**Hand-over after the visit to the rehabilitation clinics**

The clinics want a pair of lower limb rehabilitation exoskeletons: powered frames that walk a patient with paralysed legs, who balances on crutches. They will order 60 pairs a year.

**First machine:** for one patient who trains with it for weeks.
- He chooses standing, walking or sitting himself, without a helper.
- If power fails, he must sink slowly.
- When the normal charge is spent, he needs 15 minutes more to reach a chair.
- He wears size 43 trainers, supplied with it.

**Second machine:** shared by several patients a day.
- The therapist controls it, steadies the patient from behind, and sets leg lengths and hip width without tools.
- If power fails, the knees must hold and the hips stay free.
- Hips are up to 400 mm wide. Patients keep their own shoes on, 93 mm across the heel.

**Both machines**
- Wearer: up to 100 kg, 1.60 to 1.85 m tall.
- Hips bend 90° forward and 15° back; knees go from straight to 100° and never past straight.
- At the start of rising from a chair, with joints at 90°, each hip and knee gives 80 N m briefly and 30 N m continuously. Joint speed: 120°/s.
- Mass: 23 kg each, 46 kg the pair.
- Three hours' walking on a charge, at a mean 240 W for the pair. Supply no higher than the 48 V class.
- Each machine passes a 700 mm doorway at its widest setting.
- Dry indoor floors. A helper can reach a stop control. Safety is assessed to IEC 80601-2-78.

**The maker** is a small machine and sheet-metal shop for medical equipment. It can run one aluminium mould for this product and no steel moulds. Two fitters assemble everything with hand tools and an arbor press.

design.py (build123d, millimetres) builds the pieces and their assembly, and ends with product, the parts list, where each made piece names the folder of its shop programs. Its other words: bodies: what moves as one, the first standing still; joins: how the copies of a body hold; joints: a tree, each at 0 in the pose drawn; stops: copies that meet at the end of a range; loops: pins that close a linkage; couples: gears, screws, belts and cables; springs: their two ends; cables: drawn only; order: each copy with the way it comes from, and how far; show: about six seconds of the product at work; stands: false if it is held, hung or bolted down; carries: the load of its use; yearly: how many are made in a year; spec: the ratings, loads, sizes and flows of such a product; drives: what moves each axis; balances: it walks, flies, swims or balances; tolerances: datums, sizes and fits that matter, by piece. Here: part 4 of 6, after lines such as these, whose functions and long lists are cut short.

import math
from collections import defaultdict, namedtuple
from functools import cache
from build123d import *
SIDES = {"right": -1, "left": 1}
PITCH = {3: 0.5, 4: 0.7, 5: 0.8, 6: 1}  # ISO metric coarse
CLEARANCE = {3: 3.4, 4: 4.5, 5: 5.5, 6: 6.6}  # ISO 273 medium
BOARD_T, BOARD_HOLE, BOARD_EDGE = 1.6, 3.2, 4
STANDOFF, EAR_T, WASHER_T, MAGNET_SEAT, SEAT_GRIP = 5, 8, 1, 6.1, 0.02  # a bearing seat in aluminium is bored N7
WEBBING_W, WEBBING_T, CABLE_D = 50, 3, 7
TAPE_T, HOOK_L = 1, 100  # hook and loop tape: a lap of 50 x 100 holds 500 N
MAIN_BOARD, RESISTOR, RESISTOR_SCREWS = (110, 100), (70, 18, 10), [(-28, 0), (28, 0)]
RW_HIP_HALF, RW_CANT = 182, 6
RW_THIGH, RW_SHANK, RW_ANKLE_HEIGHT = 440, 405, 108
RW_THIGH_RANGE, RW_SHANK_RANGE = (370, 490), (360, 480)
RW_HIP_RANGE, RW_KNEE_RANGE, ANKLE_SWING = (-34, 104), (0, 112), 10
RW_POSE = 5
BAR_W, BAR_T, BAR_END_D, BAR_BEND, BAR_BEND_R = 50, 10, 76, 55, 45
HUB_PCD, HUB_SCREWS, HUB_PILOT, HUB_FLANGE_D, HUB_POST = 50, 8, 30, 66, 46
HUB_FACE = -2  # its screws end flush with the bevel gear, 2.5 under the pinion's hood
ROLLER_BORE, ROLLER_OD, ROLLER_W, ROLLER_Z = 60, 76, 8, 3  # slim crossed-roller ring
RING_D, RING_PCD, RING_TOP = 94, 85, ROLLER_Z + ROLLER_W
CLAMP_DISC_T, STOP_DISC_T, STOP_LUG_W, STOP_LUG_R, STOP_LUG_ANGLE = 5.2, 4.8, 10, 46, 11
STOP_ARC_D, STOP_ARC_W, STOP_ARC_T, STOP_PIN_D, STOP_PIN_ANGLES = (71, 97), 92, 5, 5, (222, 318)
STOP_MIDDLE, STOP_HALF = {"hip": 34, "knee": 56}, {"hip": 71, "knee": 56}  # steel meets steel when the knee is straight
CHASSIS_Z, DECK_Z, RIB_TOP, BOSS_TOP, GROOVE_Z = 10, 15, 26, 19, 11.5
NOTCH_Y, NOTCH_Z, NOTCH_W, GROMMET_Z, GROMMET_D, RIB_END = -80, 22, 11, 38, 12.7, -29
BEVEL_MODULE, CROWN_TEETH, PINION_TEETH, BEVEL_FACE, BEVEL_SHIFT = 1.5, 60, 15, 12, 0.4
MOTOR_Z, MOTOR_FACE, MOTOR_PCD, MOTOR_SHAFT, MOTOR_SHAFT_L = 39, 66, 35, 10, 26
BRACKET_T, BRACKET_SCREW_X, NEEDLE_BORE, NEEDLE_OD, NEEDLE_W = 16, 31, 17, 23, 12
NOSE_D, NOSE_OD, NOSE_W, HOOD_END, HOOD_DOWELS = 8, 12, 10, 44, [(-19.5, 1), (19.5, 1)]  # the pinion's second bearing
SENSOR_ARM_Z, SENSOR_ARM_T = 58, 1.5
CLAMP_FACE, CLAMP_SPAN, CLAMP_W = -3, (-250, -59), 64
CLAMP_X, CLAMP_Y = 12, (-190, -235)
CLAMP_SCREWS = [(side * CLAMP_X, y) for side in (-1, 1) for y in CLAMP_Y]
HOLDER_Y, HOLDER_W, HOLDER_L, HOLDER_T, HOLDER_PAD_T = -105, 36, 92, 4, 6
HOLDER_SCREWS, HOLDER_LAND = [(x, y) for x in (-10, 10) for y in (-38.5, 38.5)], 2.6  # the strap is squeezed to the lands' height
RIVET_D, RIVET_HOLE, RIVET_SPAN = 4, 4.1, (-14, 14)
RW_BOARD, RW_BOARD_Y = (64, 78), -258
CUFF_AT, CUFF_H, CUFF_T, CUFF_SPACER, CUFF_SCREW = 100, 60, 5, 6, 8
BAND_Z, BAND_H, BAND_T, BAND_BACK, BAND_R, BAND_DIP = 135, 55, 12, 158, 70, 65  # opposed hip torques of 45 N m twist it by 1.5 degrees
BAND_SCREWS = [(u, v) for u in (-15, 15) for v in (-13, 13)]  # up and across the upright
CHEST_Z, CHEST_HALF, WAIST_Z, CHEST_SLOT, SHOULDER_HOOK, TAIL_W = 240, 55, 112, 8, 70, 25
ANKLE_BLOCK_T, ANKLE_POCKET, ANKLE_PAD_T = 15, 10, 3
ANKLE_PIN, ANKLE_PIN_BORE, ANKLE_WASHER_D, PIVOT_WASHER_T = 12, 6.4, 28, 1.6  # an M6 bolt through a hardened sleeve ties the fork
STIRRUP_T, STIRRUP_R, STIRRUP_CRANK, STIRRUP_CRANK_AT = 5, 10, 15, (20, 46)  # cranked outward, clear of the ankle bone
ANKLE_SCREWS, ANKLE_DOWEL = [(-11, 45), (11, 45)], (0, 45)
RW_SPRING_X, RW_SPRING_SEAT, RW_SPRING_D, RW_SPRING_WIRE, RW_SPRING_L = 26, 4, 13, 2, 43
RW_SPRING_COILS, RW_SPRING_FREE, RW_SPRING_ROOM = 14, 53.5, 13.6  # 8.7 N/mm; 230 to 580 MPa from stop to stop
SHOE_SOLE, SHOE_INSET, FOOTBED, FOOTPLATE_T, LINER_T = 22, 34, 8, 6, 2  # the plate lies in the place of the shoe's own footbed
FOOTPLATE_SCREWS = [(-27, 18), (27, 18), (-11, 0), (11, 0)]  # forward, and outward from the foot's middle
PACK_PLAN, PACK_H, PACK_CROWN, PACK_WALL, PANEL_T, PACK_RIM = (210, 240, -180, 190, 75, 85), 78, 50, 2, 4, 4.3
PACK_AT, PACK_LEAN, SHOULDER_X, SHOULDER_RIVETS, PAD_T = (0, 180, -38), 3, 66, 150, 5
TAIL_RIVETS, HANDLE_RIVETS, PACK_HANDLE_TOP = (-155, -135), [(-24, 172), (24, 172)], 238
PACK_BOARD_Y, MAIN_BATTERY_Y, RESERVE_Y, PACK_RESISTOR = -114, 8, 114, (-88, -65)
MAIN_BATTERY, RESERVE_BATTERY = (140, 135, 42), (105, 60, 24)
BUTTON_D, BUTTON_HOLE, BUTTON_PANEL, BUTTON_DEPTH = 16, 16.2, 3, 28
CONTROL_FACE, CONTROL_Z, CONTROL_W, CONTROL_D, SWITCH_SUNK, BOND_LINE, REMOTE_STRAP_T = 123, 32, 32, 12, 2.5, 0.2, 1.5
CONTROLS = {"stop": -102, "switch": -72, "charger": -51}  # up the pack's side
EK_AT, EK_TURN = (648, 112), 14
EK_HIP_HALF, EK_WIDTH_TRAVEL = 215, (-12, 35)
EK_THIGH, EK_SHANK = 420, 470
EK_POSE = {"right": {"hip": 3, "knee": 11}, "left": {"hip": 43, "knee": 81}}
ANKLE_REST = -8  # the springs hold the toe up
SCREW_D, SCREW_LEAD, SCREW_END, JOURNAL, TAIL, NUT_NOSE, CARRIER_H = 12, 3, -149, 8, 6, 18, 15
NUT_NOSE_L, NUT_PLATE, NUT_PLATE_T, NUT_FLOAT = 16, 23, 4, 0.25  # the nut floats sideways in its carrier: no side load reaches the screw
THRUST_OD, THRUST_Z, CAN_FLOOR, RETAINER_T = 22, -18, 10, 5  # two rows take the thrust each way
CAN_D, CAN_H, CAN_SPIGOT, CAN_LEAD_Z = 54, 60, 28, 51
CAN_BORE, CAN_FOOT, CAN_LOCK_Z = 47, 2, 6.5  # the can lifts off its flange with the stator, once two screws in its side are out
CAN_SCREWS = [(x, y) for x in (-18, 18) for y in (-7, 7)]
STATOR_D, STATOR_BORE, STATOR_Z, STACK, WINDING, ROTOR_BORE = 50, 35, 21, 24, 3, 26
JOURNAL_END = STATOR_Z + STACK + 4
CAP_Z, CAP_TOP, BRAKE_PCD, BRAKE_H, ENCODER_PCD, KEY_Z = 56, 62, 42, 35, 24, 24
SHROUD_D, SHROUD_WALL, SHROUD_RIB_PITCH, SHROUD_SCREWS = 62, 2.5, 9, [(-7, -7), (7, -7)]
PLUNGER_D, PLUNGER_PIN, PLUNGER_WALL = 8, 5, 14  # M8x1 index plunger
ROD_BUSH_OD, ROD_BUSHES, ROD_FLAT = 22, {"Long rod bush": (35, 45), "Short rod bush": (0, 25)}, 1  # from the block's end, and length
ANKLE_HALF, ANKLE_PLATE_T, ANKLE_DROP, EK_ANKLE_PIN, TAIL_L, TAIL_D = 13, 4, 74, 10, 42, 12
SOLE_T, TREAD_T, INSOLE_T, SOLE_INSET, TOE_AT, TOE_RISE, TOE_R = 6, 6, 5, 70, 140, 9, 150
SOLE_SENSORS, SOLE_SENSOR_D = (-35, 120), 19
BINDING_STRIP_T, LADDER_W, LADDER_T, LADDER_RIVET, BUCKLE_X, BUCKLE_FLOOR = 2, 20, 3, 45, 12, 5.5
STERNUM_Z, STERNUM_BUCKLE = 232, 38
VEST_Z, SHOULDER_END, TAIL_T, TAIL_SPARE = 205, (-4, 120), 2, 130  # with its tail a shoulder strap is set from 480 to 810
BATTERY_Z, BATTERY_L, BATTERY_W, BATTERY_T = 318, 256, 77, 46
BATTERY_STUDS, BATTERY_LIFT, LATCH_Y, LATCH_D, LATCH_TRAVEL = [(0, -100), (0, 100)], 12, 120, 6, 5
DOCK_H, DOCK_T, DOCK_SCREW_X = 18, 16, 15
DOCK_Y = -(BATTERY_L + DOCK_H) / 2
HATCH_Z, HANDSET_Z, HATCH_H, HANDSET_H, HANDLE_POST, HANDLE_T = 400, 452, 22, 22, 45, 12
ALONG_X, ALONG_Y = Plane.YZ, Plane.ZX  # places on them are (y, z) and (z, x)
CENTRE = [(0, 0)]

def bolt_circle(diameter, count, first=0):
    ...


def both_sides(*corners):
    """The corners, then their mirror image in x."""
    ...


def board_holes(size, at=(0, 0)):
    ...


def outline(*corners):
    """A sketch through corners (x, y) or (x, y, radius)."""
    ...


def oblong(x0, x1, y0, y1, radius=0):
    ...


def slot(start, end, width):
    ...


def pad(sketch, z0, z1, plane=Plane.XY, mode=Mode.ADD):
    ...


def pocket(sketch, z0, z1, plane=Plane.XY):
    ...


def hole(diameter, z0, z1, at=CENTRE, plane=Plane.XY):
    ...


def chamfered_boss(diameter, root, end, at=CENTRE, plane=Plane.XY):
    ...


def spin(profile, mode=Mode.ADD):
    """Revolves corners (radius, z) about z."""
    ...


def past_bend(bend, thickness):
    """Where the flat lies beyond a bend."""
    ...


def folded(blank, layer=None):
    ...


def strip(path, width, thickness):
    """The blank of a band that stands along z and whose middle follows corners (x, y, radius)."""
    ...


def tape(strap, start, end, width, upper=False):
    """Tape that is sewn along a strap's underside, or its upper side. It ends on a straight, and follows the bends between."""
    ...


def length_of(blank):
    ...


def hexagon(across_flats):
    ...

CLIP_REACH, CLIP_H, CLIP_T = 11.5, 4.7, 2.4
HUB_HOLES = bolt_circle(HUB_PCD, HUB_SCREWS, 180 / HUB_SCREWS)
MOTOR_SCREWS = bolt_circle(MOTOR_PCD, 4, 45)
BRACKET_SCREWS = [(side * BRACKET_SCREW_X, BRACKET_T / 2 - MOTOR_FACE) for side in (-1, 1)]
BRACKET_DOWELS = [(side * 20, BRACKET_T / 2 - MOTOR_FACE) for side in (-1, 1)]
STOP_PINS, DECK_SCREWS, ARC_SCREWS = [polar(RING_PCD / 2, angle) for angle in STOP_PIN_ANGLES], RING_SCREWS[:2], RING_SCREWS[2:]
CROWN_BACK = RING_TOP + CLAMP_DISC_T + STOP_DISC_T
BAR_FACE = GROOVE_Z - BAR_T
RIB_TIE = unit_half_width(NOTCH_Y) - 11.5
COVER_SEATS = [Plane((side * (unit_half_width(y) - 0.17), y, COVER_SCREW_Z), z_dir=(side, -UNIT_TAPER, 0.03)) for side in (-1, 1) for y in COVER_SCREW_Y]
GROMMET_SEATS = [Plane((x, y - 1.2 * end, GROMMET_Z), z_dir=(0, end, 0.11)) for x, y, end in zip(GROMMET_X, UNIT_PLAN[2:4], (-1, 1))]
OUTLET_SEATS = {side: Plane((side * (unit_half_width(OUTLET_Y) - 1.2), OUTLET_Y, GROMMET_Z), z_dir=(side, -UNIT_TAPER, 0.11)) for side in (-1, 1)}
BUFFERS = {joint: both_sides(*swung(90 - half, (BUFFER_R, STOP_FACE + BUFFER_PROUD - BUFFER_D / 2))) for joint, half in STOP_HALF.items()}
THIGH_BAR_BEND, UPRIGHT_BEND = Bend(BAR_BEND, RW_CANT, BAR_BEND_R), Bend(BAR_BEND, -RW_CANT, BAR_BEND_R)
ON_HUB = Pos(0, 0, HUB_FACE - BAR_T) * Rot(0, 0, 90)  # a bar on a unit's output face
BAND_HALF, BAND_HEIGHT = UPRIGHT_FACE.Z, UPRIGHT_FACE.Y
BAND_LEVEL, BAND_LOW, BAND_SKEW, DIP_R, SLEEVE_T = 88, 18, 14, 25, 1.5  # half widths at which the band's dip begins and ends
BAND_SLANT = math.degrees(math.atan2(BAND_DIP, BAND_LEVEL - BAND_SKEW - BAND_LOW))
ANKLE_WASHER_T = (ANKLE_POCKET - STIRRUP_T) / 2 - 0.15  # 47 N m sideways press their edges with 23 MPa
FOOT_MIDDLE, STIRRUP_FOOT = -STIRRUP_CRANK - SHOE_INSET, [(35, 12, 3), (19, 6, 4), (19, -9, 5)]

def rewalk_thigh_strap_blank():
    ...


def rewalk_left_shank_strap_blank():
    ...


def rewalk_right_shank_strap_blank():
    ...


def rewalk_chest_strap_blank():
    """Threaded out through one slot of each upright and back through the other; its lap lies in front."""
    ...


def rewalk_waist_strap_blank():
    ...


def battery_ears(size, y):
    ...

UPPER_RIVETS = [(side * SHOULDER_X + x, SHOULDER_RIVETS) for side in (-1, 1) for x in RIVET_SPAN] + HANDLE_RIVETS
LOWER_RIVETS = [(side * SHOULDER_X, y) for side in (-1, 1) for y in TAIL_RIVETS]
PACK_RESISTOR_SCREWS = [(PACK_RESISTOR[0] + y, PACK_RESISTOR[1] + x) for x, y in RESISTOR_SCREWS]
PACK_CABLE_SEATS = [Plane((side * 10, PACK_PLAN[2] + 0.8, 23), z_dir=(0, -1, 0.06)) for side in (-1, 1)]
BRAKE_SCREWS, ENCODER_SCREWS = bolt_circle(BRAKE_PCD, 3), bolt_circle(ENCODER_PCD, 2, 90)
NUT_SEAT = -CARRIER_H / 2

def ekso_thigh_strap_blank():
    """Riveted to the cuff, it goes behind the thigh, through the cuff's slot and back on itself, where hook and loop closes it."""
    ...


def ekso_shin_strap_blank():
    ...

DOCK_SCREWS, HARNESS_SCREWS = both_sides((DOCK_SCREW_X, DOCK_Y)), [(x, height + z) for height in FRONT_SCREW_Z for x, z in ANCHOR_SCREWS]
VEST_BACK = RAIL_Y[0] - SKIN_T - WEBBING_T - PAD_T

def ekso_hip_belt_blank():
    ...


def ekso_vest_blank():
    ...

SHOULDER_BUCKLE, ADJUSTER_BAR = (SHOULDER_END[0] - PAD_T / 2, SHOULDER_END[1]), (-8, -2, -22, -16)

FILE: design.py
def make_strap_buckle_plug():
    x0, x1, y0, y1 = ADJUSTER_BAR
    with BuildPart() as plug:
        pad(oblong(x0, x1, y0, 0, 2), -16, 16)
        pocket(oblong(x0, x1, y0, y1 + 5), -TAIL_W / 2 - 0.5, TAIL_W / 2 + 0.5)
        pad(oblong(*ADJUSTER_BAR, 2), -16, 16)
        pad(outline(*[(y, z) for z, y in both_sides((13.8, -2), (13.8, 10), (16, 10), (13, 28), (10, 28), (10, 3), (3, 3), (3, 26))]), x0 + 0.2, x1 - 0.2, ALONG_X)
    return plug.part


def ekso_shoulder_tail_blank():
    """From the back pad under the arm and through the buckle's adjuster."""
    half, back, low = TAIL_T / 2, VEST_BACK - TAIL_T / 2, -15
    front, rear, top = SHOULDER_BUCKLE[0] + ADJUSTER_BAR[0] - half, SHOULDER_BUCKLE[0] + ADJUSTER_BAR[1] + half, SHOULDER_BUCKLE[1] + ADJUSTER_BAR[3] + half
    return strip([(back, 137), (back, 97, 4), (60, 97, 10), (60, low, 24), (rear, low, 24), (rear, top, 1.5 * TAIL_T), (front, top, 1.5 * TAIL_T), (front, top - TAIL_SPARE)], TAIL_W, TAIL_T)


def make_ekso_shoulder_tail():
    return folded(ekso_shoulder_tail_blank())


def ekso_sternum_strap_blank():
    """About its buckle on the left shoulder strap: sewn to the right one, it goes through the adjuster and back."""
    half = TAIL_T / 2
    front, top = ADJUSTER_BAR[0] - half, ADJUSTER_BAR[3] + half
    return strip([(-half, -2 * STERNUM_BUCKLE - 45), (-half, top, 1.5 * TAIL_T), (front, top, 1.5 * TAIL_T), (front, top - 70)], TAIL_W, TAIL_T)


def make_ekso_sternum_strap():
    return folded(ekso_sternum_strap_blank())


def make_ekso_battery():
    """x runs across the case's depth, y up, z away from the rail."""
    with BuildPart() as battery:
        pad(outline((-BATTERY_L / 2, 0), (BATTERY_L / 2, 0), (BATTERY_L / 2, BATTERY_W, 5), (-BATTERY_L / 2, BATTERY_W, 28)), -BATTERY_T / 2, BATTERY_T / 2, ALONG_X)
        fillet([edge for edge in battery.edges() if abs(edge.center().X) > 1 and edge.center().Z > 1], 3)
        for x, y in BATTERY_STUDS:  # keyholes
            entry = (x, y - BATTERY_LIFT + 0.15)
            pocket(slot((x, y), entry, 6.3), 0, 3)
            pocket(slot((x, y), entry, 11.4), 2.8, 6)
            hole(11.4, 0, 3, [entry])
        pocket(oblong(-9.2, 9.2, -BATTERY_L / 2, 7.5 - BATTERY_L / 2), 7.8, 14.2)  # socket for the dock's blades
        hole(LATCH_D + 0.2, 0, 22 + LATCH_TRAVEL, [(0, LATCH_Y)])
        pocket(oblong(-4.2, 4.2, LATCH_Y - 0.2, BATTERY_L / 2), 12, 20 + LATCH_TRAVEL)
        pocket(oblong(-6, 6, 10, 55, 2), BATTERY_W - 1.5, BATTERY_W)  # charge gauge
        hole(14, BATTERY_W - 2, BATTERY_W, [(0, -35), (0, 80), (0, 110)])  # charging socket and buttons
    return battery.part


def make_battery_latch():
    with BuildPart() as latch:
        chamfered_boss(LATCH_D, 22, 1 - LATCH_TRAVEL, [(0, LATCH_Y)])
        pad(oblong(-4, 4, LATCH_Y, BATTERY_L / 2 + 6, 1), 12, 20)
    return latch.part


def make_battery_stud():
    with BuildPart() as stud:
        spin([(0, -6), (2, -6), (2, 0), (3, 0), (3, 3), (5.5, 3), (5.5, 5), (5, 5.5), (0, 5.5)])
        pocket(hexagon(3), 3.5, 5.5)
    return stud.part


def make_battery_dock():
    """The ledge that the pack stands on, with its blade contacts."""
    with BuildPart() as dock:
        pad(oblong(-21, 21, DOCK_Y - DOCK_H / 2, DOCK_Y + DOCK_H / 2, 3), 0, DOCK_T)
        pad(oblong(-9, 9, DOCK_Y, 7 - BATTERY_L / 2, 1.5), 8, 14)
        hole(CLEARANCE[4], 0, DOCK_T, DOCK_SCREWS)
    return dock.part


# ---------------------------------------------------------------- hook and loop closures of both machines
Closure = namedtuple("Closure", "blank width corner turned_back", defaults=(WEBBING_W, -4, False))  # corner: the bend at which the loop tape ends
CLOSURES = {"ReWalk thigh strap": Closure(rewalk_thigh_strap_blank), "ReWalk left shank strap": Closure(rewalk_left_shank_strap_blank, corner=2),
            "ReWalk right shank strap": Closure(rewalk_right_shank_strap_blank), "ReWalk waist strap": Closure(rewalk_waist_strap_blank),
            "ReWalk chest strap": Closure(rewalk_chest_strap_blank, corner=0), "Ekso shin strap": Closure(ekso_shin_strap_blank),
            "Ekso thigh strap": Closure(ekso_thigh_strap_blank, corner=2, turned_back=True),
            "Ekso hip belt": Closure(ekso_hip_belt_blank, 100), "Ekso vest": Closure(ekso_vest_blank, 100)}
HEM = 3


def loop_span(name):
    closure = CLOSURES[name]
    bends = closure.blank().bends
    return bends[0].start - HEM if closure.turned_back else HEM, bends[closure.corner].start - HEM


def make_loop_tape(name):
    return tape(CLOSURES[name].blank(), *loop_span(name), CLOSURES[name].width)


def make_hook_tape(name):
    closure = CLOSURES[name]
    strap = closure.blank()
    return tape(strap, length_of(strap) - HEM - HOOK_L, length_of(strap) - HEM, closure.width, upper=not closure.turned_back)


# ---------------------------------------------------------------- what each piece is
ALU, HARD_ALU, SHEET_ALU, STEEL = "aluminium 6061-T6", "aluminium 7075-T6", "aluminium 5052-H32", "alloy steel 42CrMo4"
BLACK, GRAPHITE, GREY, CLOTH = "#26272a anodised", "#2e3033 plastic", "#4b4a4e plastic", "#1b1b1e fabric"
MADE = [
    (ALU, BLACK, ["ReWalk bearing housing", "ReWalk motor bracket", "ReWalk pinion hood", "ReWalk clamp disc", "ReWalk clamp plate", "ReWalk thigh bar",
                  "ReWalk shank bar", "ReWalk upright", "ReWalk thigh bracket", "ReWalk bracket spacer", "Ekso motor flange", "Ekso motor can", "Ekso motor cap",
                  "Ekso hip block", "Ekso thigh block", "Ekso cuff spacer", "Ekso thigh cuff", "Ekso shank tube", "Ekso shank collar", "Ekso shin bracket",
                  "Ekso ankle frame", "Ekso ankle plate", "Ekso torso rail", "Ekso handle"]),
    (ALU, "anodised aluminium", ["ReWalk pelvic band"]),
    (HARD_ALU, "#47454a anodised", ["Ekso hip housing", "Ekso hip housing lid"]),
    (HARD_ALU, BLACK, ["ReWalk chassis", "ReWalk output hub", "ReWalk footplate", "Ekso knee housing", "Ekso knee housing lid", "Ekso rotor hub",
                       "Ekso abduction lever", "Ekso width rod", "Ekso thigh strut", "Ekso ankle lever", "Ekso left sole", "Ekso right sole", "Ekso spring seat"]),
    (SHEET_ALU, BLACK, ["ReWalk sensor arm", "ReWalk pack panel", "Ekso front plate", "Ekso back plate",
                        "Ekso vent panel", "Ekso top panel", "Ekso shin shell", "Ekso crank cover"]),
    (STEEL, "blackened steel", ["ReWalk stop disc", "ReWalk hip stop", "ReWalk knee stop", "ReWalk stirrup", "ReWalk ankle block",
                                "Ekso shank strut", "Ekso nut carrier", "Ekso hip link", "Ekso knee link", "Ekso bearing retainer",
                                "Ekso hip arm", "Ekso hip crank", "Ekso knee crank", "Ekso nut plate"]),
    ("stainless steel 304", "steel", ["Ekso pivot shaft", "Ekso binding strip"]),
    ("mild steel S235", "black paint", ["ReWalk strap holder"]),
    ("steel DC01", "black paint", ["Ekso handset back"]),
    ("spring steel", "blackened steel", ["ReWalk ankle spring", "Ekso ankle spring"]),
    ("spring steel", "bright steel", ["Ekso guide liner"]),
    ("phosphor bronze", "bronze", ["ReWalk ankle washer", "Ekso guide shoe"]),
    ("PC-ABS", GRAPHITE, ["ReWalk drive cover"]),
    ("ABS", "#232427 plastic", ["ReWalk pack shell"]),
    ("resin", GRAPHITE, ["Ekso hip motor cover", "Ekso knee motor cover", "Ekso computer cover", "Ekso handset shell", "Ekso top cap", "Ekso bottom cap"]),
    ("resin", GREY, ["ReWalk control panel", "Ekso board cover", "Ekso left hip cover", "Ekso right hip cover"]),
    ("rubber", "black rubber", ["ReWalk insole", "Ekso stop pad", "Ekso left insole", "Ekso right insole"]),
    ("rubber", "#a3202a rubber", ["Ekso tread"]),
    ("foam", "#1b1b1e foam", ["ReWalk foot liner", "ReWalk ankle pad", "ReWalk holder pad", "Ekso shin pad"]),
    ("leather", "#1b1b1e leather", ["Ekso heel cup"]),
    ("fabric", CLOTH, ["ReWalk thigh strap", "ReWalk left shank strap", "ReWalk right shank strap", "ReWalk chest strap", "ReWalk waist strap",
                       "ReWalk shoulder strap", "ReWalk side pad", "ReWalk pack tail", "ReWalk pack handle", "Ekso heel loop", "Ekso thigh strap", "Ekso shoulder tail",
                       "Ekso shin strap", "Ekso binding", "Ekso back pad", "Ekso hip belt", "Ekso vest", "Ekso shoulder strap", "Ekso binding tongue",
                       "Ekso sternum strap", "Ekso anchor strap", "Ekso thigh pad", "ReWalk middle band sleeve", "ReWalk side band sleeve"]),
    ("FR4", "green plastic", ["ReWalk drive board", "ReWalk main board", "Ekso drive board", "Ekso main board"]),
]
pieces = {name: {"folder": name.lower().replace(" ", "_"), "material": material, "finish": finish} for material, finish, names in MADE for name in names}


def thread(male, size, z0, z1, at=CENTRE, pitch=None):
    return [{"male": male, "d": size, "pitch": pitch or PITCH[size], "from": [x, y, z0], "to": [x, y, z1]} for x, y in at]


def buy(sold_as, material, finish, *parts):
    """parts: name, grams and, where it has any, threads."""
    for name, grams, *threads in parts:
        pieces[name] = {"bought": sold_as, "material": material, "finish": finish, "grams": grams, "threads": sum(threads, [])}


buy("brushed DC gear motor 24 V 150 W, planetary 42 mm 79:1, 12 N m at its shaft (35 peak), with 500-line encoder and suppression capacitors", "steel", "steel",
    ("ReWalk gear motor", 960, thread(False, 4, 0, 11, MOTOR_SCREWS)), ("ReWalk gear motor shaft", 25))
buy("straight bevel gear, module 1.5, 60 teeth, case-hardened", "case-hardening steel 16MnCr5", "steel", ("ReWalk bevel gear", 300, thread(False, 5, 18, 11, HUB_HOLES)))
buy("straight bevel pinion, module 1.5, 15 teeth, case-hardened, hub ground", "case-hardening steel 16MnCr5", "steel", ("ReWalk bevel pinion", 45))
buy("crossed roller bearing 60 x 76 x 8, sealed, 8.6 kN", "bearing steel", "ground steel", ("Crossed roller outer ring", 50), ("Crossed roller inner ring", 44))
buy("needle bearing HK1712, 17 x 23 x 12", "bearing steel", "steel", ("Needle bearing", 12))
buy("drawn cup needle bearing HK0810, 8 x 12 x 10", "bearing steel", "steel", ("Nose needle bearing", 3))
buy("absolute magnetic angle encoder 22 mm, 12 bit, 3.3 V, analogue output", "PBT-GF30", "black plastic", ("ReWalk joint encoder", 8, thread(False, 3, SENSOR_ARM_Z, SENSOR_ARM_Z - 6, bolt_circle(16, 2))))
buy("round rubber buffer 6 x 4.5, 90 Shore A", "rubber", "black rubber", ("ReWalk stop buffer", 0.2))
buy("encoder magnet 6 x 3, diametrically magnetised, N35H", "neodymium", "nickel", ("Encoder magnet", 0.6))
buy("flat braking resistor 5.6 ohm 40 W, 160 W for 5 s, in an aluminium case", ALU, "aluminium", ("ReWalk braking resistor", 30))
buy("flat braking resistor 18 ohm 40 W, 180 W for 5 s, in an aluminium case", ALU, "aluminium", ("Ekso braking resistor", 30, thread(False, 3, 0, RESISTOR[2], RESISTOR_SCREWS)))
buy("latching push switch for a 12 mm hole, 60 V 1 A", "PA6", "black plastic", ("Main switch", 5))
buy("DC charging socket 5.5 x 2.5 for a 12 mm hole, 36 V 5 A", "PA6", "black plastic", ("Charging socket", 5))
REMOTE = "Bluetooth wrist remote with display, three keys, its own cell and a woven strap"
buy(REMOTE, "ABS", "black plastic", ("Wrist remote", 30))
buy(REMOTE, "fabric", CLOTH, ("Wrist strap", 5))
buy("self-clinching nut M4 for 3 mm sheet", "steel", "zinc steel", ("Clinch nut", 0.8, thread(False, 4, -2.2, 2)))
buy("round spacer 12 x 45, tapped M5 from both ends", ALU, BLACK, ("Handle post", 12, thread(False, 5, 0, 16), thread(False, 5, HANDLE_POST, HANDLE_POST - 16)))
buy("hinged two-part strain relief bush for a round 12.7 mm hole, gripping a 7 mm cable", "TPE", "black rubber", ("Strain relief bush", 0.8))
buy("moulded strain relief sleeve for a 9 mm hole, gripping a 4 mm cord", "TPE", "black rubber", ("Cord grip", 1.2))
buy("moulded cable clamp for a 7 mm cable and an M4 screw", "PA6", "black plastic", ("Cable clip", 0.7))
buy("hinged cable clip with thumb latch, for a 7 mm cable and an M4 screw", "PA6", "black plastic", ("Hand cable clip", 0.8))
buy("cable tie 2.5 x 100, cut off", "PA6", "black plastic", ("Cable tie", 0.1))
buy("large washer ISO 7093 M4, 4.3 x 12 x 1", "steel", "zinc steel", ("Large washer", 0.8))
buy("zip fastener, 1020 long, closed at both ends", "fabric", CLOTH, ("ReWalk pack zip", 18))
HOOK_AND_LOOP, TAPE_GRAMS = "sew-on hook and loop tape, nylon, cut from the roll", 0.00035  # a square millimetre
for lapped, fastening in CLOSURES.items():
    loop_start, loop_end = loop_span(lapped)
    buy(HOOK_AND_LOOP, "fabric", CLOTH, (f"{lapped} loop tape", round(TAPE_GRAMS * fastening.width * (loop_end - loop_start), 1)),
        (f"{lapped} hook tape", round(TAPE_GRAMS * fastening.width * HOOK_L, 1)))
buy(HOOK_AND_LOOP, "fabric", CLOTH, ("ReWalk shoulder strap hook tape", 1.2), ("ReWalk pack tail loop tape", 2), ("ReWalk pack rest loop tape", 0.9))

buy("side-release buckle for 25 mm webbing, sew-on socket and self-locking adjuster, 900 N", "acetal (POM)", "black plastic",
    ("Strap buckle socket", 7), ("Strap buckle plug", 6))
buy("split rubber grommet for a 12.7 mm hole", "rubber", "black rubber", ("Grommet", 0.9))
buy("closed rubber grommet for a 12.7 mm hole", "rubber", "black rubber", ("Blind grommet", 0.7))
buy("split rubber grommet for a 15 mm hole in 6 mm plate", "rubber", "black rubber", ("Rail grommet", 0.8))
buy("split rubber sleeve grommet 7.4 x 9 x 6.5", "rubber", "black rubber", ("Lead sleeve", 0.2))
buy("split rubber sleeve grommet 9.4 x 13 x 6", "rubber", "black rubber", ("Split sleeve", 0.4))
buy("lithium-ion battery pack 25.9 V 10.4 Ah, 30 A, in a hard case with protection board and thermistor", "ABS", "#24406e plastic", ("ReWalk main battery", 1450))
buy("lithium-polymer reserve battery pack 25.9 V 2 Ah, 30 A, in a hard case with protection board and thermistor", "ABS", "#24406e plastic", ("ReWalk reserve battery", 340))
buy("wide trainer shoe, size 43, its footbed taken out", "rubber", "#9a9a96 rubber", ("Shoe sole", 200))
buy("wide trainer shoe, size 43, its footbed taken out", "fabric", "#2b2b2d fabric", ("Shoe upper", 130), ("Laced shoe upper", 130))
buy("force-sensing resistor, 19 mm film under a 5 mm urethane puck, two leads, 100 kohm at 10 N to 1 kohm at 1 kN", "TPU", "black plastic", ("Sole sensor", 2))
STOP_BUTTON = "emergency stop button for a 16 mm hole in 3 mm sheet, head 30, twist release, 1 NC"
buy(STOP_BUTTON, "PA6", "#8c1a1a plastic", ("Stop button", 11, thread(True, BUTTON_D, -0.5, -9.5, pitch=1)))
buy(STOP_BUTTON, "PA6", "grey plastic", ("Stop button nut", 1.5, thread(False, BUTTON_D, -BUTTON_PANEL, -BUTTON_PANEL - 4, pitch=1)), ("Stop button contacts", 5))
buy("ball screw and nut 12 x 3, thread 131 long, 8.6 kN", "bearing steel", "bright steel",
    ("Ball screw", 150, thread(True, SCREW_D, SCREW_END, THRUST_Z, pitch=SCREW_LEAD), thread(True, JOURNAL, JOURNAL_END, JOURNAL_END - 9, pitch=1)),
    ("Ball nut", 60, thread(False, SCREW_D, NUT_SEAT - 24, NUT_SEAT + NUT_NOSE_L, pitch=SCREW_LEAD), thread(True, NUT_NOSE, NUT_SEAT, NUT_SEAT + NUT_NOSE_L, pitch=1)))
buy("frameless torque motor 50 x 24, bore 26, 48 V, 0.7 N m, Hall sensors", "laminated silicon steel", "copper", ("Motor stator", 178))
buy("frameless torque motor 50 x 24, bore 26, 48 V, 0.7 N m, Hall sensors", "steel ring with neodymium magnets", "nickel", ("Motor rotor", 72))
buy("matched set of four angular contact ball bearings 708 A QBC, 8 x 22 x 28, 5.2 kN, static 2.8 kN each way", "bearing steel", "ground steel",
    ("Thrust bearing outer ring", 32), ("Thrust bearing inner ring", 16))
buy("maintenance-free spherical plain bearing GE 15 C, 15 x 26 x 12, 17 kN, static 42 kN", "bearing steel", "ground steel",
    ("Pivot bearing outer ring", 12), ("Pivot bearing inner ring", 15))
buy("cylindrical roller 16 x 16, DIN 5402", "bearing steel 100Cr6, hardened", "ground steel", ("Spring guide", 25))
buy("magnetic encoder ring and reader 14, bore 6, 4096 steps", "PBT-GF30", "black plastic", ("Motor encoder reader", 4), ("Motor encoder ring", 6))
buy("spring-applied brake 2 N m, 48 V 11 W, bore 6, 54 x 35, flange", "mild steel S235", "zinc steel", ("Knee brake body", 380), ("Knee brake disc", 18))
buy("absolute magnetic angle encoder, flat flange 43 mm, 12 bit, 3.3 V", ALU, "#55565a anodised", ("Ekso joint encoder", 11))
buy("slide-on lithium-ion battery pack 46.8 V 5 Ah, 30 A, in a hard case with sprung thumb latch, protection board and thermistor", "ABS", GRAPHITE,
    ("Ekso battery", 1400), ("Battery latch", 3))
buy("blade contact connector for a slide-on pack, 60 V 40 A, with lead", "PBT-GF30", "black plastic", ("Battery dock", 22))
buy("keyhole stud M4, neck 6 x 3, head 11", "stainless steel 304", "steel", ("Battery stud", 3, thread(True, 4, 0, -6)))
buy("wrapped plain bush 8 x 10 x 4", "bronze", "bronze", ("Link bush", 0.9))
buy("wrapped plain bush 20 x 23 x 10", "bronze", "bronze", ("Stub bush", 8))
buy("flanged plain bush 10 x 12 x 9, flange 18 x 1", "bronze", "bronze", ("Ankle bush", 4))
for rod_bush, (_, rod_bush_length) in ROD_BUSHES.items():
    buy(f"self-lubricating polymer plain bush 20 x 22 x {rod_bush_length}", "acetal (POM)", "grey plastic", (rod_bush, rod_bush_length / 10))
buy("heavy washer 6.4 x 26 x 3", "steel", "zinc steel", ("Stub washer", 12))
buy("large washer ISO 7093 M6, 6.4 x 18 x 1.6", "steel", "zinc steel", ("Pivot washer", 2.8))
buy("hardened and ground bush DIN 179 A 6.4 x 12 x 20", "bearing steel 100Cr6, hardened", "ground steel", ("Ankle sleeve", 13))
buy("parallel key DIN 6885 B 2 x 2 x 12", "steel C45", "steel", ("Rotor key", 0.4))
buy("low index plunger M8x1 x 13.5, hardened pin 5, travel 5, knob 18, with rest position", "steel", "zinc steel", ("Index plunger body", 6, thread(True, PLUNGER_D, 0, 0.5 - PLUNGER_WALL, pitch=1)), ("Index plunger pin", 6))
BUCKLE = "ratchet buckle with release lever and its 20 mm ladder strap"
buy(BUCKLE, ALU, "aluminium", ("Ratchet buckle", 30, [{**thread(False, 4, 0, 0)[0], "to": [0, BUCKLE_FLOOR, 0]}]))
buy(BUCKLE, "TPU", "black plastic", ("Ladder strap", 11))
buy("serial LCD module 16 x 2 with keypad input, 3.3 V", "glass", "#a9ad9c plastic", ("Handset display", 25))
buy("angled sensor connector, 3 poles, with M6 stud", "PBT-GF30", "black plastic", ("Sensor connector", 7, thread(True, 6, 0, -8)))
buy("self-adhesive keypad, six keys", "silicone", "#8d9296 rubber", ("Handset keypad", 3))
pieces.update({"Magnet": {"bought": "MAGNET 6x3"}, "Rotor nut, thread lock": {"bought": "ISO4035 M8x1"}, "Insert": {"bought": "INSERT M3x4"}})
buy("hexagon standoff M3 x 5, male and female", "brass", "nickel", ("Standoff", 1, thread(True, 3, 0, -4), thread(False, 3, STANDOFF, 0.4)))


# ---------------------------------------------------------------- putting together
UP, DOWN, OVER = (0, 0, 1), (0, 0, -1), Rot(180, 0, 0)
BEHIND = Plane((0, 0, 0), x_dir=(-1, 0, 0), z_dir=(0, 1, 0)).location
STANDARDS = {"Cap": "ISO4762", "Button": "ISO7380", "Countersunk": "ISO10642", "Set": "ISO4026"}
places, bodies = defaultdict(list), defaultdict(list, frame=[])
joins, joints, stops, loops, couples, springs, drives, cables = [], [], [], [], [], [], [], []


def point(frame, at=(0, 0, 0)):
    return [round(v, 4) for v in (frame * Pos(at)).position]


def heading(frame, way=UP):
    return [round(v, 6) for v in ((frame * Pos(way)).position - frame.position).normalized()]


def facing(origin, x_dir, z_dir):
    return Plane(origin, x_dir=x_dir, z_dir=z_dir).location


def copy(piece, body, place):
    places[piece].append(place)
    bodies[body].append(f"{piece}-{len(places[piece])}")
    return bodies[body][-1]


def join(how, base, *others):
    joins.extend([other, base, how] for other in others)


def joint(name, kind, on, frame, axis, limits=None, **more):
    """The body that a joint moves has the joint's name."""
    joints.append({"name": name, "type": kind, "on": on, "moves": name, "at": point(frame), "axis": heading(frame, axis),
                   **({"range": list(limits)} if limits else {}), **more})


def stopped(name, limits, first, second):
    stops.extend({"joint": name, "at": end, "between": [first, second]} for end in limits)


class Bench:
    """A group of pieces in the order in which they go together. A piece comes from its own +z unless a way is given."""

    def __init__(self, name):
        self.name, self.steps = name, []

    def step(self, names, frame, way=UP, travel=60):
        self.steps.append({"put": names, "from": heading(frame, way), "travel": travel})
        return names

    def put(self, piece, body, place, way=UP, travel=60):
        return self.step([copy(piece, body, place)], place, way, travel)[0]

    def formed(self, how, piece, body, place):
        self.steps.append({"put": [copy(piece, body, place)], "in_place": how})
        return self.steps[-1]["put"][0]

    def each(self, piece, body, frame, at, z, over=False, travel=45):
        spots = [frame * Pos(x, y, z) * Rot(180 * over, 0, 0) for x, y in at]
        return self.step([copy(piece, body, spot) for spot in spots], spots[0], UP, travel)

    def unit(self, place, *parts, way=UP, travel=60):
        return self.step([copy(piece, body, place) for piece, body in parts], place, way, travel)

    def screws(self, kind, size, length, body, frame, at=CENTRE, z=0, over=False, washers=False):
        if washers:
            self.each("Large washer", body, frame, at, z - WASHER_T, travel=10)
        piece = f"{kind} screw M{size}x{length}, locking patch"  # polyamide, DIN 267-28
        pieces[piece] = {"bought": f"{STANDARDS[kind]} M{size}x{length}"}
        return self.each(piece, body, frame, at, z, over, length + 4)

    def dowels(self, size, length, body, frame, at=CENTRE, z=0, over=False):
        piece = f"Dowel pin {size}x{length}"
        pieces[piece] = {"bought": f"hardened dowel pin {size} m6 x {length}, ISO 8734", "material": "bearing steel 100Cr6, hardened", "finish": "ground steel",
                         "grams": round(0.0062 * size ** 2 * length, 1)}
        return self.each(piece, body, frame, at, z, over, length + 4)

    def rivets(self, grip, body, frame, at, z):
        piece = f"Rivet {RIVET_D}x{grip}"
        pieces[piece] = {"bought": piece.replace("Rivet", "RIVET")}
        return self.each(piece, body, frame, at, z, travel=grip + 6)

    def riveted_washers(self, grip, body, frame, at):
        """Rivets through cloth, whose face is the frame's plane: each has a large washer under its head."""
        washers = self.each("Large washer", body, frame, at, 0, travel=10)
        for washer, rivet in zip(washers, self.rivets(grip + WASHER_T, body, frame, at, WASHER_T)):
            join("stake", washer, rivet)

    def board(self, piece, size, body, frame):
        self.each("Standoff", body, frame, board_holes(size), 0)
        self.put(piece, body, frame * Pos(0, 0, STANDOFF))
        self.screws("Cap", 3, 5, body, frame, board_holes(size), STANDOFF + BOARD_T)

    def plunger(self, name, on, frame):
        """An index plunger; the joint that it locks moves once it is pulled."""
        _, pin = self.unit(frame, ("Index plunger body", on), ("Index plunger pin", name), travel=22)
        joint(name, "slide", on, frame, UP, (0, PLUNGER_PIN))
        return pin, {name: PLUNGER_PIN}

    def clip(self, body, frame, piece="Cable clip"):
        self.put(piece, body, frame, travel=15)
        self.screws("Button", 4, 8, body, frame, z=CLIP_T)

    def strap(self, piece, body, place, way=None, travel=60):
        """A strap with its closure. The tapes are sewn on in the flat, and wind up with it; without a way in it is threaded."""
        strap = self.put(piece, body, place, way, travel) if way else self.formed("threaded", piece, body, place)
        join("sew", strap, *[self.formed("wound", f"{piece} {half} tape", body, place) for half in ("loop", "hook")])
        return strap

    def stop_button(self, frame):
        self.put("Stop button", "frame", frame, travel=40)
        self.put("Stop button nut", "frame", frame, DOWN, 12)
        self.put("Stop button contacts", "frame", frame, DOWN, 4)

    def take(self, group, frame, way=UP, travel=80):
        self.steps.append({"group": group.name, "steps": group.steps})
        self.step(["@" + group.name], frame, way, travel)


# ---- ReWalk
def rewalk_frames(pelvis, side):
    hip = pelvis * facing((0, 0, 0), (0, side, 0), (side, 0, 0)) * Pos(0, 0, RW_HIP_HALF) * Rot(RW_CANT, 0, 0)
    thigh = hip * Rot(0, 0, -side * RW_POSE)
    knee = thigh * (ON_HUB * past_bend(THIGH_BAR_BEND, BAR_T) * Pos(RW_THIGH, 0, -BAR_FACE) * Rot(0, 0, -90)).inverse()
    shank = knee * Rot(0, 0, side * RW_POSE)
    ankle = shank * Pos(0, -RW_SHANK, BAR_FACE)
    stirrup = ankle * Pos(0, 0, -(ANKLE_POCKET + STIRRUP_T) / 2)
    return hip, thigh, knee, shank, ankle, stirrup, stirrup * facing((0, SHOE_SOLE - RW_ANKLE_HEIGHT, FOOT_MIDDLE), (-side, 0, 0), (0, 1, 0))


def rewalk_unit(name, kind, parent, hub_frame, frame, hand, limits):
    """One drive unit; hand is the way in which its hub turns in flexion."""
    bench, bearing, motor, shell = Bench(name + " unit"), Bench(name + " bearing"), Bench(name + " gear motor"), Bench(name + " cover")
    rotor = name + " pinion"
    housing = bearing.put("ReWalk bearing housing", name, frame)
    outer, inner = bearing.unit(frame * Pos(0, 0, ROLLER_Z), ("Crossed roller outer ring", name), ("Crossed roller inner ring", parent))
    hub = bearing.put("ReWalk output hub", parent, hub_frame, DOWN)
    join("press", housing, outer)
    join("press", hub, inner)
    join("glue", hub, bearing.put("Encoder magnet", parent, hub_frame * Pos(0, 0, HUB_POST)))
    chassis = bench.put("ReWalk chassis", name, frame)
    bench.take(bearing, frame, DOWN)
    bench.screws("Countersunk", 4, 12, name, frame, DECK_SCREWS, DECK_Z)
    join("press", chassis, *bench.dowels(STOP_PIN_D, 8, name, frame, STOP_PINS, RING_TOP))
    arc = bench.put(f"ReWalk {kind} stop", name, frame * Pos(0, 0, DECK_Z))
    bench.screws("Countersunk", 4, 16, name, frame, ARC_SCREWS, DECK_Z + STOP_ARC_T)
    join("glue", arc, *bench.each("ReWalk stop buffer", name, frame, BUFFERS[kind], DECK_Z))
    bench.put("ReWalk clamp disc", parent, hub_frame * Pos(0, 0, RING_TOP))
    lug, pitch = 90 - hand * STOP_MIDDLE[kind], 360 / HUB_SCREWS
    over = lug % pitch != STOP_LUG_ANGLE
    disc = hub_frame * Pos(0, 0, CROWN_BACK - STOP_DISC_T / 2) * Rot(0, 0, round(lug / pitch) * pitch) * Rot(180 * over, 0, 0) * Pos(0, 0, -STOP_DISC_T / 2)
    bench.put("ReWalk stop disc", parent, disc, DOWN if over else UP)
    gear = bench.put("ReWalk bevel gear", parent, hub_frame * Pos(0, 0, MOTOR_Z) * OVER, DOWN)

    face = frame * Pos(0, -MOTOR_FACE, MOTOR_Z) * Rot(90, 0, 0)
    mesh = face * Rot(0, 0, 180 / PINION_TEETH - 90 + hand * RW_POSE * CROWN_TEETH / PINION_TEETH)
    bracket = motor.put("ReWalk motor bracket", name, face)
    join("press", bracket, motor.put("Needle bearing", name, face * Pos(0, 0, -BRACKET_T), DOWN))
    case, shaft = motor.step([copy("ReWalk gear motor", name, face), copy("ReWalk gear motor shaft", rotor, mesh)], face)
    motor.screws("Cap", 4, 25, name, face, MOTOR_SCREWS[2:], -BRACKET_T, over=True)
    pinion = motor.put("ReWalk bevel pinion", rotor, mesh * Pos(0, 0, -MOTOR_FACE), DOWN)
    join("glue", shaft, pinion)  # the flat carries the torque, retaining compound takes up the play
    nose = Bench(name + " pinion hood")
    hood = nose.put("ReWalk pinion hood", name, face)
    join("press", hood, nose.put("Nose needle bearing", name, face * Pos(0, 0, -HOOD_END), DOWN))
    join("press", bracket, *motor.dowels(4, 16, name, face, HOOD_DOWELS, 8 - BRACKET_T, over=True))
    motor.take(nose, face, DOWN)
    motor.put("ReWalk sensor arm", name, frame * Pos(0, 0, SENSOR_ARM_Z) * ALONG_X.location, (0, 1, 0))
    motor.screws("Cap", 4, 55, name, face, MOTOR_SCREWS[:2], -HOOD_END - SENSOR_ARM_T, over=True)
    motor.put("ReWalk joint encoder", name, frame, DOWN)
    motor.screws("Button", 3, 6, name, frame, bolt_circle(16, 2), SENSOR_ARM_Z + SENSOR_ARM_T)
    join("press", bracket, *motor.dowels(4, 8, name, frame, BRACKET_DOWELS, DECK_Z + 5, over=True))
    bench.take(motor, frame)
    bench.screws("Countersunk", 5, 16, name, frame, BRACKET_SCREWS, CHASSIS_Z, over=True)
    bench.put("ReWalk drive board", name, frame * Pos(0, RW_BOARD_Y, RIB_TOP))
    bench.screws("Cap", 3, 8, name, frame, board_holes(RW_BOARD, (0, RW_BOARD_Y)), RIB_TOP + BOARD_T)
    if kind == "knee":  # a tie behind the rib keeps a pull off the plug
        join("glue", chassis, bench.put("Split sleeve", name, frame * facing((-hand * (RIB_TIE + 8), NOTCH_Y, NOTCH_Z), UP, (-hand, 0, 0)), travel=12))
        bench.formed("tied", "Cable tie", name, frame * Pos(-hand * RIB_TIE, NOTCH_Y, NOTCH_Z) * ALONG_X.location)
    cover = shell.put("ReWalk drive cover", name, frame)
    seats, grips, shut = [*GROMMET_SEATS, OUTLET_SEATS[hand], OUTLET_SEATS[-hand]], "Strain relief bush", "Blind grommet"
    for piece, seat in zip({"hip": [shut, grips, grips, shut], "knee": ["Grommet", shut, shut, shut]}[kind], seats):
        join("snap", cover, shell.put(piece, name, frame * seat.location, travel=12))
    bench.take(shell, frame)
    for seat in COVER_SEATS:
        bench.screws("Button", 3, 8, name, frame * seat.location)

    joint(name, "hinge", parent, frame, (0, 0, -hand), [end - RW_POSE for end in limits])
    joint(rotor, "hinge", name, face, UP)
    couples.append({"follows": rotor, "drive": name, "ratio": hand * CROWN_TEETH / PINION_TEETH, "between": [pinion, gear]})
    drives.append({"joint": name, "by": [case, shaft], "rated": 45, "peak": 125, "speed": 135, "brake": False})  # the gear motor's 12 and 35 N m through 4:1
    return bench


def rewalk_clamp(bench, name, unit, frame, bar, strap, length, lengths):
    """Clamps a sliding bar to a drive unit, and hangs a strap on the clamp."""
    plate = bench.put("ReWalk clamp plate", unit, frame, DOWN, 20)
    screws = bench.screws("Countersunk", 6, 22, unit, frame, CLAMP_SCREWS, CLAMP_FACE, over=True)
    seat = frame * facing((0, HOLDER_Y, CLAMP_FACE), (1, 0, 0), DOWN)
    bench.strap(strap, unit, seat * Rot(90, 0, 0), (0, 1, 0), 20)
    holder = bench.put("ReWalk strap holder", unit, seat * Pos(0, 0, HOLDER_LAND), (0, 1, 0), 90)
    bench.screws("Countersunk", 4, 10, unit, seat, HOLDER_SCREWS, HOLDER_LAND + HOLDER_T)
    join("glue", holder, bench.put("ReWalk holder pad", unit, seat * Pos(0, 0, HOLDER_LAND + HOLDER_T), (0, 1, 0), 90))
    limits = [end - length for end in lengths]
    joint(name, "slide", unit, frame * Pos(0, CLAMP_Y[0], BAR_FACE), (0, -1, 0), limits, holds_by=[plate, bar])
    stopped(name, limits[:1], screws[1], bar)
    stopped(name, limits[1:], screws[0], bar)


def rewalk_lower_leg(name, slider, side, ankle, stirrup_frame, foot):
    bench, plate, hinge = Bench(name + " group"), Bench(name + " footplate"), Bench(name + " hinge")
    stirrup = plate.put("ReWalk stirrup", name, stirrup_frame * Rot(0, 0, -90))
    bed = foot * Pos(0, 0, -FOOTBED)
    footplate = plate.put("ReWalk footplate", name, bed, DOWN)
    plate.screws("Countersunk", 5, 10, name, bed, [(x, side * y) for x, y in FOOTPLATE_SCREWS], over=True)
    insole = plate.put("ReWalk insole", name, bed * facing((0, 0, FOOTPLATE_T + INSOLE_T * (side < 0)), (1, 0, 0), (0, 0, side)), (0, 0, side))
    join("glue", footplate, insole, *plate.each("Sole sensor", name, bed, [(x, 0) for x in SOLE_SENSORS], FOOTPLATE_T))
    join("glue", insole, plate.put("ReWalk foot liner", name, bed * Pos(0, 0, FOOTPLATE_T + INSOLE_T)))
    block = hinge.put("ReWalk ankle block", slider, ankle)
    pin = hinge.put("Ankle sleeve", slider, ankle * Pos(0, 0, -ANKLE_POCKET))
    hinge.put("ReWalk ankle washer", slider, ankle * Pos(0, 0, 0.05 - ANKLE_POCKET))
    hinge.take(plate, ankle, UP, 25)
    hinge.put("ReWalk ankle washer", slider, ankle * Pos(0, 0, -0.05 - ANKLE_WASHER_T))
    seat = ankle * Pos(side * RW_SPRING_X, RW_SPRING_SEAT, -RW_SPRING_ROOM / 2) * Rot(-90, 0, 0)  # behind the pin: its 90 N lift the toe with 2.3 N m
    spring = hinge.put("ReWalk ankle spring", slider, seat, (0, -1, 0), 20)
    springs.append({"copy": spring, "from": [name, point(seat)], "to": [slider, point(seat, (0, 0, RW_SPRING_L))]})
    bar = bench.put("ReWalk shank bar", slider, ankle * Rot(0, 0, 90))
    bench.take(hinge, ankle, DOWN)
    join("press", bar, pin, *bench.dowels(6, 20, slider, ankle, [ANKLE_DOWEL], -BAR_T))
    bench.screws("Countersunk", 5, 25, slider, ankle, ANKLE_SCREWS, -ANKLE_BLOCK_T, over=True)
    bench.put("Pivot washer", slider, ankle * Pos(0, 0, BAR_T), travel=10)
    bench.screws("Button", 6, 25, slider, ankle, z=BAR_T + PIVOT_WASHER_T)
    join("glue", block, bench.put("ReWalk ankle pad", slider, ankle * Pos(0, 0, -ANKLE_BLOCK_T - ANKLE_PAD_T), DOWN, 20))
    sole, upper = bench.unit(foot, ("Shoe sole", name), ("Laced shoe upper" if side > 0 else "Shoe upper", name), way=(1, 0, 0), travel=300)
    bench.steps[-1] = {"put": [sole, upper], "in_place": "opened"}  # the shoe is opened, and closed over the plate
    joint(name, "hinge", slider, ankle, UP, (-ANKLE_SWING, ANKLE_SWING))
    stopped(name, (-ANKLE_SWING, ANKLE_SWING), stirrup, block)
    return bench, bar


def rewalk_leg(pelvis, word, side):
    hip, thigh, knee, shank, ankle, stirrup, foot = rewalk_frames(pelvis, side)
    hip_name, thigh_name, knee_name, shank_name, ankle_name = (f"ReWalk {word} {part}" for part in ("hip", "thigh length", "knee", "shank length", "ankle"))
    upper = rewalk_unit(hip_name, "hip", "frame", hip, thigh, side, RW_HIP_RANGE)
    upright = upper.put("ReWalk upright", "frame", hip * ON_HUB, DOWN)
    upper.screws("Countersunk", 5, 40, "frame", hip, HUB_HOLES, HUB_FACE - BAR_T, over=True)
    lower = rewalk_unit(knee_name, "knee", thigh_name, knee, shank, -side, RW_KNEE_RANGE)
    thigh_bar = lower.put("ReWalk thigh bar", thigh_name, knee * ON_HUB, DOWN)
    lower.screws("Countersunk", 5, 40, thigh_name, knee, HUB_HOLES, HUB_FACE - BAR_T, over=True)
    cuff = thigh * Pos(0, CUFF_AT - RW_THIGH, BAR_FACE - CUFF_SPACER)
    lower.put("ReWalk bracket spacer", thigh_name, cuff * Rot(0, 0, 90), DOWN)
    lower.put("ReWalk thigh bracket", thigh_name, cuff * facing((0, 0, 0), (side, 0, 0), (0, side, 0)), (0, 1, 0))
    lower.screws("Countersunk", 5, 20, thigh_name, cuff, [(0, -CUFF_SCREW), (0, CUFF_SCREW)], -CUFF_T, over=True)
    lower_leg, shank_bar = rewalk_lower_leg(ankle_name, shank_name, side, ankle, stirrup, foot)
    lower.take(lower_leg, shank, DOWN)
    rewalk_clamp(lower, shank_name, knee_name, shank, shank_bar, f"ReWalk {word} shank strap", RW_SHANK, RW_SHANK_RANGE)
    upper.take(lower, thigh, (0, -1, 0), 200)
    rewalk_clamp(upper, thigh_name, hip_name, thigh, thigh_bar, "ReWalk thigh strap", RW_THIGH, RW_THIGH_RANGE)
    return upper, upright


REWALK_PELVIS = Pos(0, 30, SHOE_SOLE - rewalk_frames(Location(), 1)[-1].position.Z)
REWALK_PACK = REWALK_PELVIS * Pos(PACK_AT) * Rot(PACK_LEAN, 0, 0) * BEHIND
CONTROL_SEATS = {name: REWALK_PACK * Pos(CONTROL_FACE - SWITCH_SUNK * (name == "switch"), y, CONTROL_Z) * ALONG_X.location for name, y in CONTROLS.items()}


def rewalk_backpack():
    bench, pack = Bench("ReWalk backpack"), REWALK_PACK
    panel = bench.put("ReWalk pack panel", "frame", pack)
    for side in (-1, 1):
        shoulder = REWALK_PELVIS * Pos(side * SHOULDER_X, 0, 0) * ALONG_X.location
        strap = bench.put("ReWalk shoulder strap", "frame", shoulder, (-1, 0, 0))
        join("sew", strap, bench.put("ReWalk shoulder strap hook tape", "frame", shoulder, (1, 0, 0), 20))
    handle = bench.put("ReWalk pack handle", "frame", pack * Pos(0, 0, -PAD_T), DOWN, 10)
    bench.rivets(PANEL_T + PAD_T, "frame", pack, UPPER_RIVETS, PANEL_T)
    for side in (-1, 1):
        tail = bench.put("ReWalk pack tail", "frame", pack * Pos(side * SHOULDER_X, 0, -WEBBING_T), DOWN, 10)
        join("sew", tail, bench.put("ReWalk pack tail loop tape", "frame", pack * Pos(side * SHOULDER_X, 0, -WEBBING_T - TAPE_T), DOWN, 10))
    bench.rivets(PANEL_T + WEBBING_T, "frame", pack, LOWER_RIVETS, PANEL_T)
    for piece, size, y in (("ReWalk main battery", MAIN_BATTERY, MAIN_BATTERY_Y), ("ReWalk reserve battery", RESERVE_BATTERY, RESERVE_Y)):
        bench.put(piece, "frame", pack * Pos(0, y, PANEL_T))
        bench.screws("Button", 4, 12, "frame", pack, battery_ears(size, y), PANEL_T + EAR_T)
    bench.put("ReWalk braking resistor", "frame", pack * Pos(*PACK_RESISTOR, PANEL_T) * Rot(0, 0, 90))
    bench.screws("Button", 4, 14, "frame", pack, PACK_RESISTOR_SCREWS, PANEL_T + RESISTOR[2])
    bench.board("ReWalk main board", MAIN_BOARD, "frame", pack * Pos(0, PACK_BOARD_Y, PANEL_T))
    lid = Bench("ReWalk pack lid")
    shell = lid.put("ReWalk pack shell", "frame", pack)
    join("snap", shell, *[lid.put("Strain relief bush", "frame", pack * seat.location, travel=12) for seat in PACK_CABLE_SEATS])
    controls = lid.put("ReWalk control panel", "frame", pack, (1, 0, 0), 30)
    join("glue", controls, shell, lid.put("Main switch", "frame", CONTROL_SEATS["switch"], travel=30), lid.put("Charging socket", "frame", CONTROL_SEATS["charger"], travel=30))
    lid.stop_button(CONTROL_SEATS["stop"])
    tape = lid.put("ReWalk pack zip", "frame", pack * Pos(0, 0, 7), DOWN, 20)
    bench.take(lid, pack, UP, 100)
    join("sew", shell, tape)
    join("glue", panel, tape)
    join("tie", handle, bench.formed("tied", "Wrist strap", "frame", pack * Pos(0, PACK_HANDLE_TOP)))
    bench.put("Wrist remote", "frame", pack * Pos(0, PACK_HANDLE_TOP))
    return bench


def rewalk():
    bench, pelvis = Bench("ReWalk"), REWALK_PELVIS
    band, uprights = bench.put("ReWalk pelvic band", "frame", pelvis * Pos(0, 0, BAND_HEIGHT)), []
    for side in (-1, 0, 1):
        wrap = pelvis * Pos(side * (BAND_LEVEL + BAND_LOW) / 2, BAND_BACK, BAND_HEIGHT - BAND_DIP / (1 + abs(side))) * Rot(0, 90 - side * BAND_SLANT, 0)
        join("glue", band, bench.formed("wound", f"ReWalk {'side' if side else 'middle'} band sleeve", "frame", wrap))
    for word, side in SIDES.items():
        leg, upright = rewalk_leg(pelvis, word, side)
        bench.take(leg, pelvis, (side, 0, 0), 300)
        bench.screws("Countersunk", 5, 20, "frame", pelvis * facing((side * (BAND_HALF - BAND_T), 0, BAND_HEIGHT), UP, (-side, 0, 0)), BAND_SCREWS)
        uprights.append(upright)
    join("glue", band, bench.strap("ReWalk waist strap", "frame", pelvis * Pos(0, 0, WAIST_Z), UP, 260))  # on self-adhesive hook tape
    chest = bench.strap("ReWalk chest strap", "frame", pelvis * Pos(0, 0, CHEST_Z))
    for upright in uprights:
        join("tie", upright, chest)  # wound through the slots
    for side in (-1, 1):
        outside = pelvis * Pos(side * (BAND_HALF + BAR_T + WEBBING_T), -18, CHEST_Z - 5) * Rot(28, 0, 0) * facing((0, 0, 0), (0, side, 0), (side, 0, 0))
        join("sew", chest, bench.put("ReWalk side pad", "frame", outside))
    front = pelvis * Pos(0, -CHEST_HALF, CHEST_Z) * Plane.XZ.location
    join("sew", chest, *bench.each("ReWalk pack rest loop tape", "frame", front, both_sides((SHOULDER_X, 0)), 0, travel=10))
    bench.take(rewalk_backpack(), pelvis, UP, 600)
    return bench


# ---- Ekso
def ekso_frames(torso, word):
    side, pose = SIDES[word], EK_POSE[word]
    hip = torso * Pos(side * EK_HIP_HALF, 0, 0) * ALONG_X.location
    thigh = hip * Rot(0, 0, -pose["hip"])
    knee = thigh * Pos(0, -EK_THIGH, 0) * Rot(0, 180, 0)
    shank = knee * Rot(0, 0, -pose["knee"])
    ankle = shank * Pos(0, -EK_SHANK, 0) * Rot(0, 180, 0)
    foot = ankle * Rot(0, 0, ANKLE_REST)
    return hip, thigh, knee, shank, ankle, foot, foot * facing((0, -ANKLE_DROP - SOLE_T, -side * SOLE_INSET), (-1, 0, 0), (0, 1, 0))


EKSO_TORSO = Pos(*EK_AT, TREAD_T - ekso_frames(Location(), "right")[-1].position.Z) * Rot(0, 0, EK_TURN)


def motor_frame(frame, drive):
    return frame * Pos(drive.offset, drive.head, 0) * Rot(-90, 0, 0)


def ekso_motor(bench, name, housing, rotor, head, screw, braked):
    flange = bench.put("Ekso motor flange", housing, head, travel=90)
    outer, inner = bench.unit(head, ("Thrust bearing outer ring", housing), ("Thrust bearing inner ring", rotor), travel=90)
    bench.put("Ekso bearing retainer", housing, head * Pos(0, 0, CAN_FLOOR), travel=80)
    bench.screws("Button", 4, 22, housing, head, CAN_SCREWS, CAN_FLOOR + RETAINER_T)
    join("press", screw, bench.put("Rotor key", rotor, head, (1, 0, 0), 8))
    bench.steps[-1] = {"put": bench.steps[-1]["put"], "path": [[3 * v for v in heading(head, (1, 0, 0))], [70 * v for v in heading(head)]]}
    spool, case, lid = Bench(name + " rotor"), Bench(name + " motor can"), Bench(name + " motor cap")
    hub, magnets = spool.put("Ekso rotor hub", rotor, head), spool.put("Motor rotor", rotor, head)
    bench.take(spool, head)
    bench.put("Rotor nut, thread lock", rotor, head * Pos(0, 0, STATOR_Z + STACK))
    join("press", screw, inner, bench.put("Motor encoder ring", rotor, head))
    cap = lid.put("Ekso motor cap", housing, head)
    lid.put("Motor encoder reader", housing, head, DOWN)
    lid.screws("Button", 3, 8, housing, head, ENCODER_SCREWS, CAP_Z - 3, over=True)
    lead_side = head * Rot(0, 0, 180 * braked)
    can, stator = case.put("Ekso motor can", housing, lead_side), case.put("Motor stator", housing, head)
    case.take(lid, head)
    join("glue", can, case.put("Split sleeve", housing, lead_side * Pos(SHROUD_D / 2 + 0.1, 0, CAN_LEAD_Z) * ALONG_X.location, travel=12))
    bench.take(case, head, travel=90)
    for side in (-1, 1):
        bench.screws("Countersunk", 3, 10, housing, head * ALONG_Y.location, [(CAN_LOCK_Z, 0)], side * CAN_D / 2, side < 0)
    join("glue", can, stator)
    join("glue", hub, magnets)
    join("press", flange, outer)
    join("press", can, cap)
    if braked:
        _, disc = bench.unit(head * Pos(0, 0, CAP_TOP), ("Knee brake body", housing), ("Knee brake disc", rotor))
        join("press", screw, disc)  # the brake's hub sits on a flat, under its own set screw
        bench.screws("Cap", 3, 40, housing, head, BRAKE_SCREWS, CAP_TOP + BRAKE_H)
    return stator, magnets
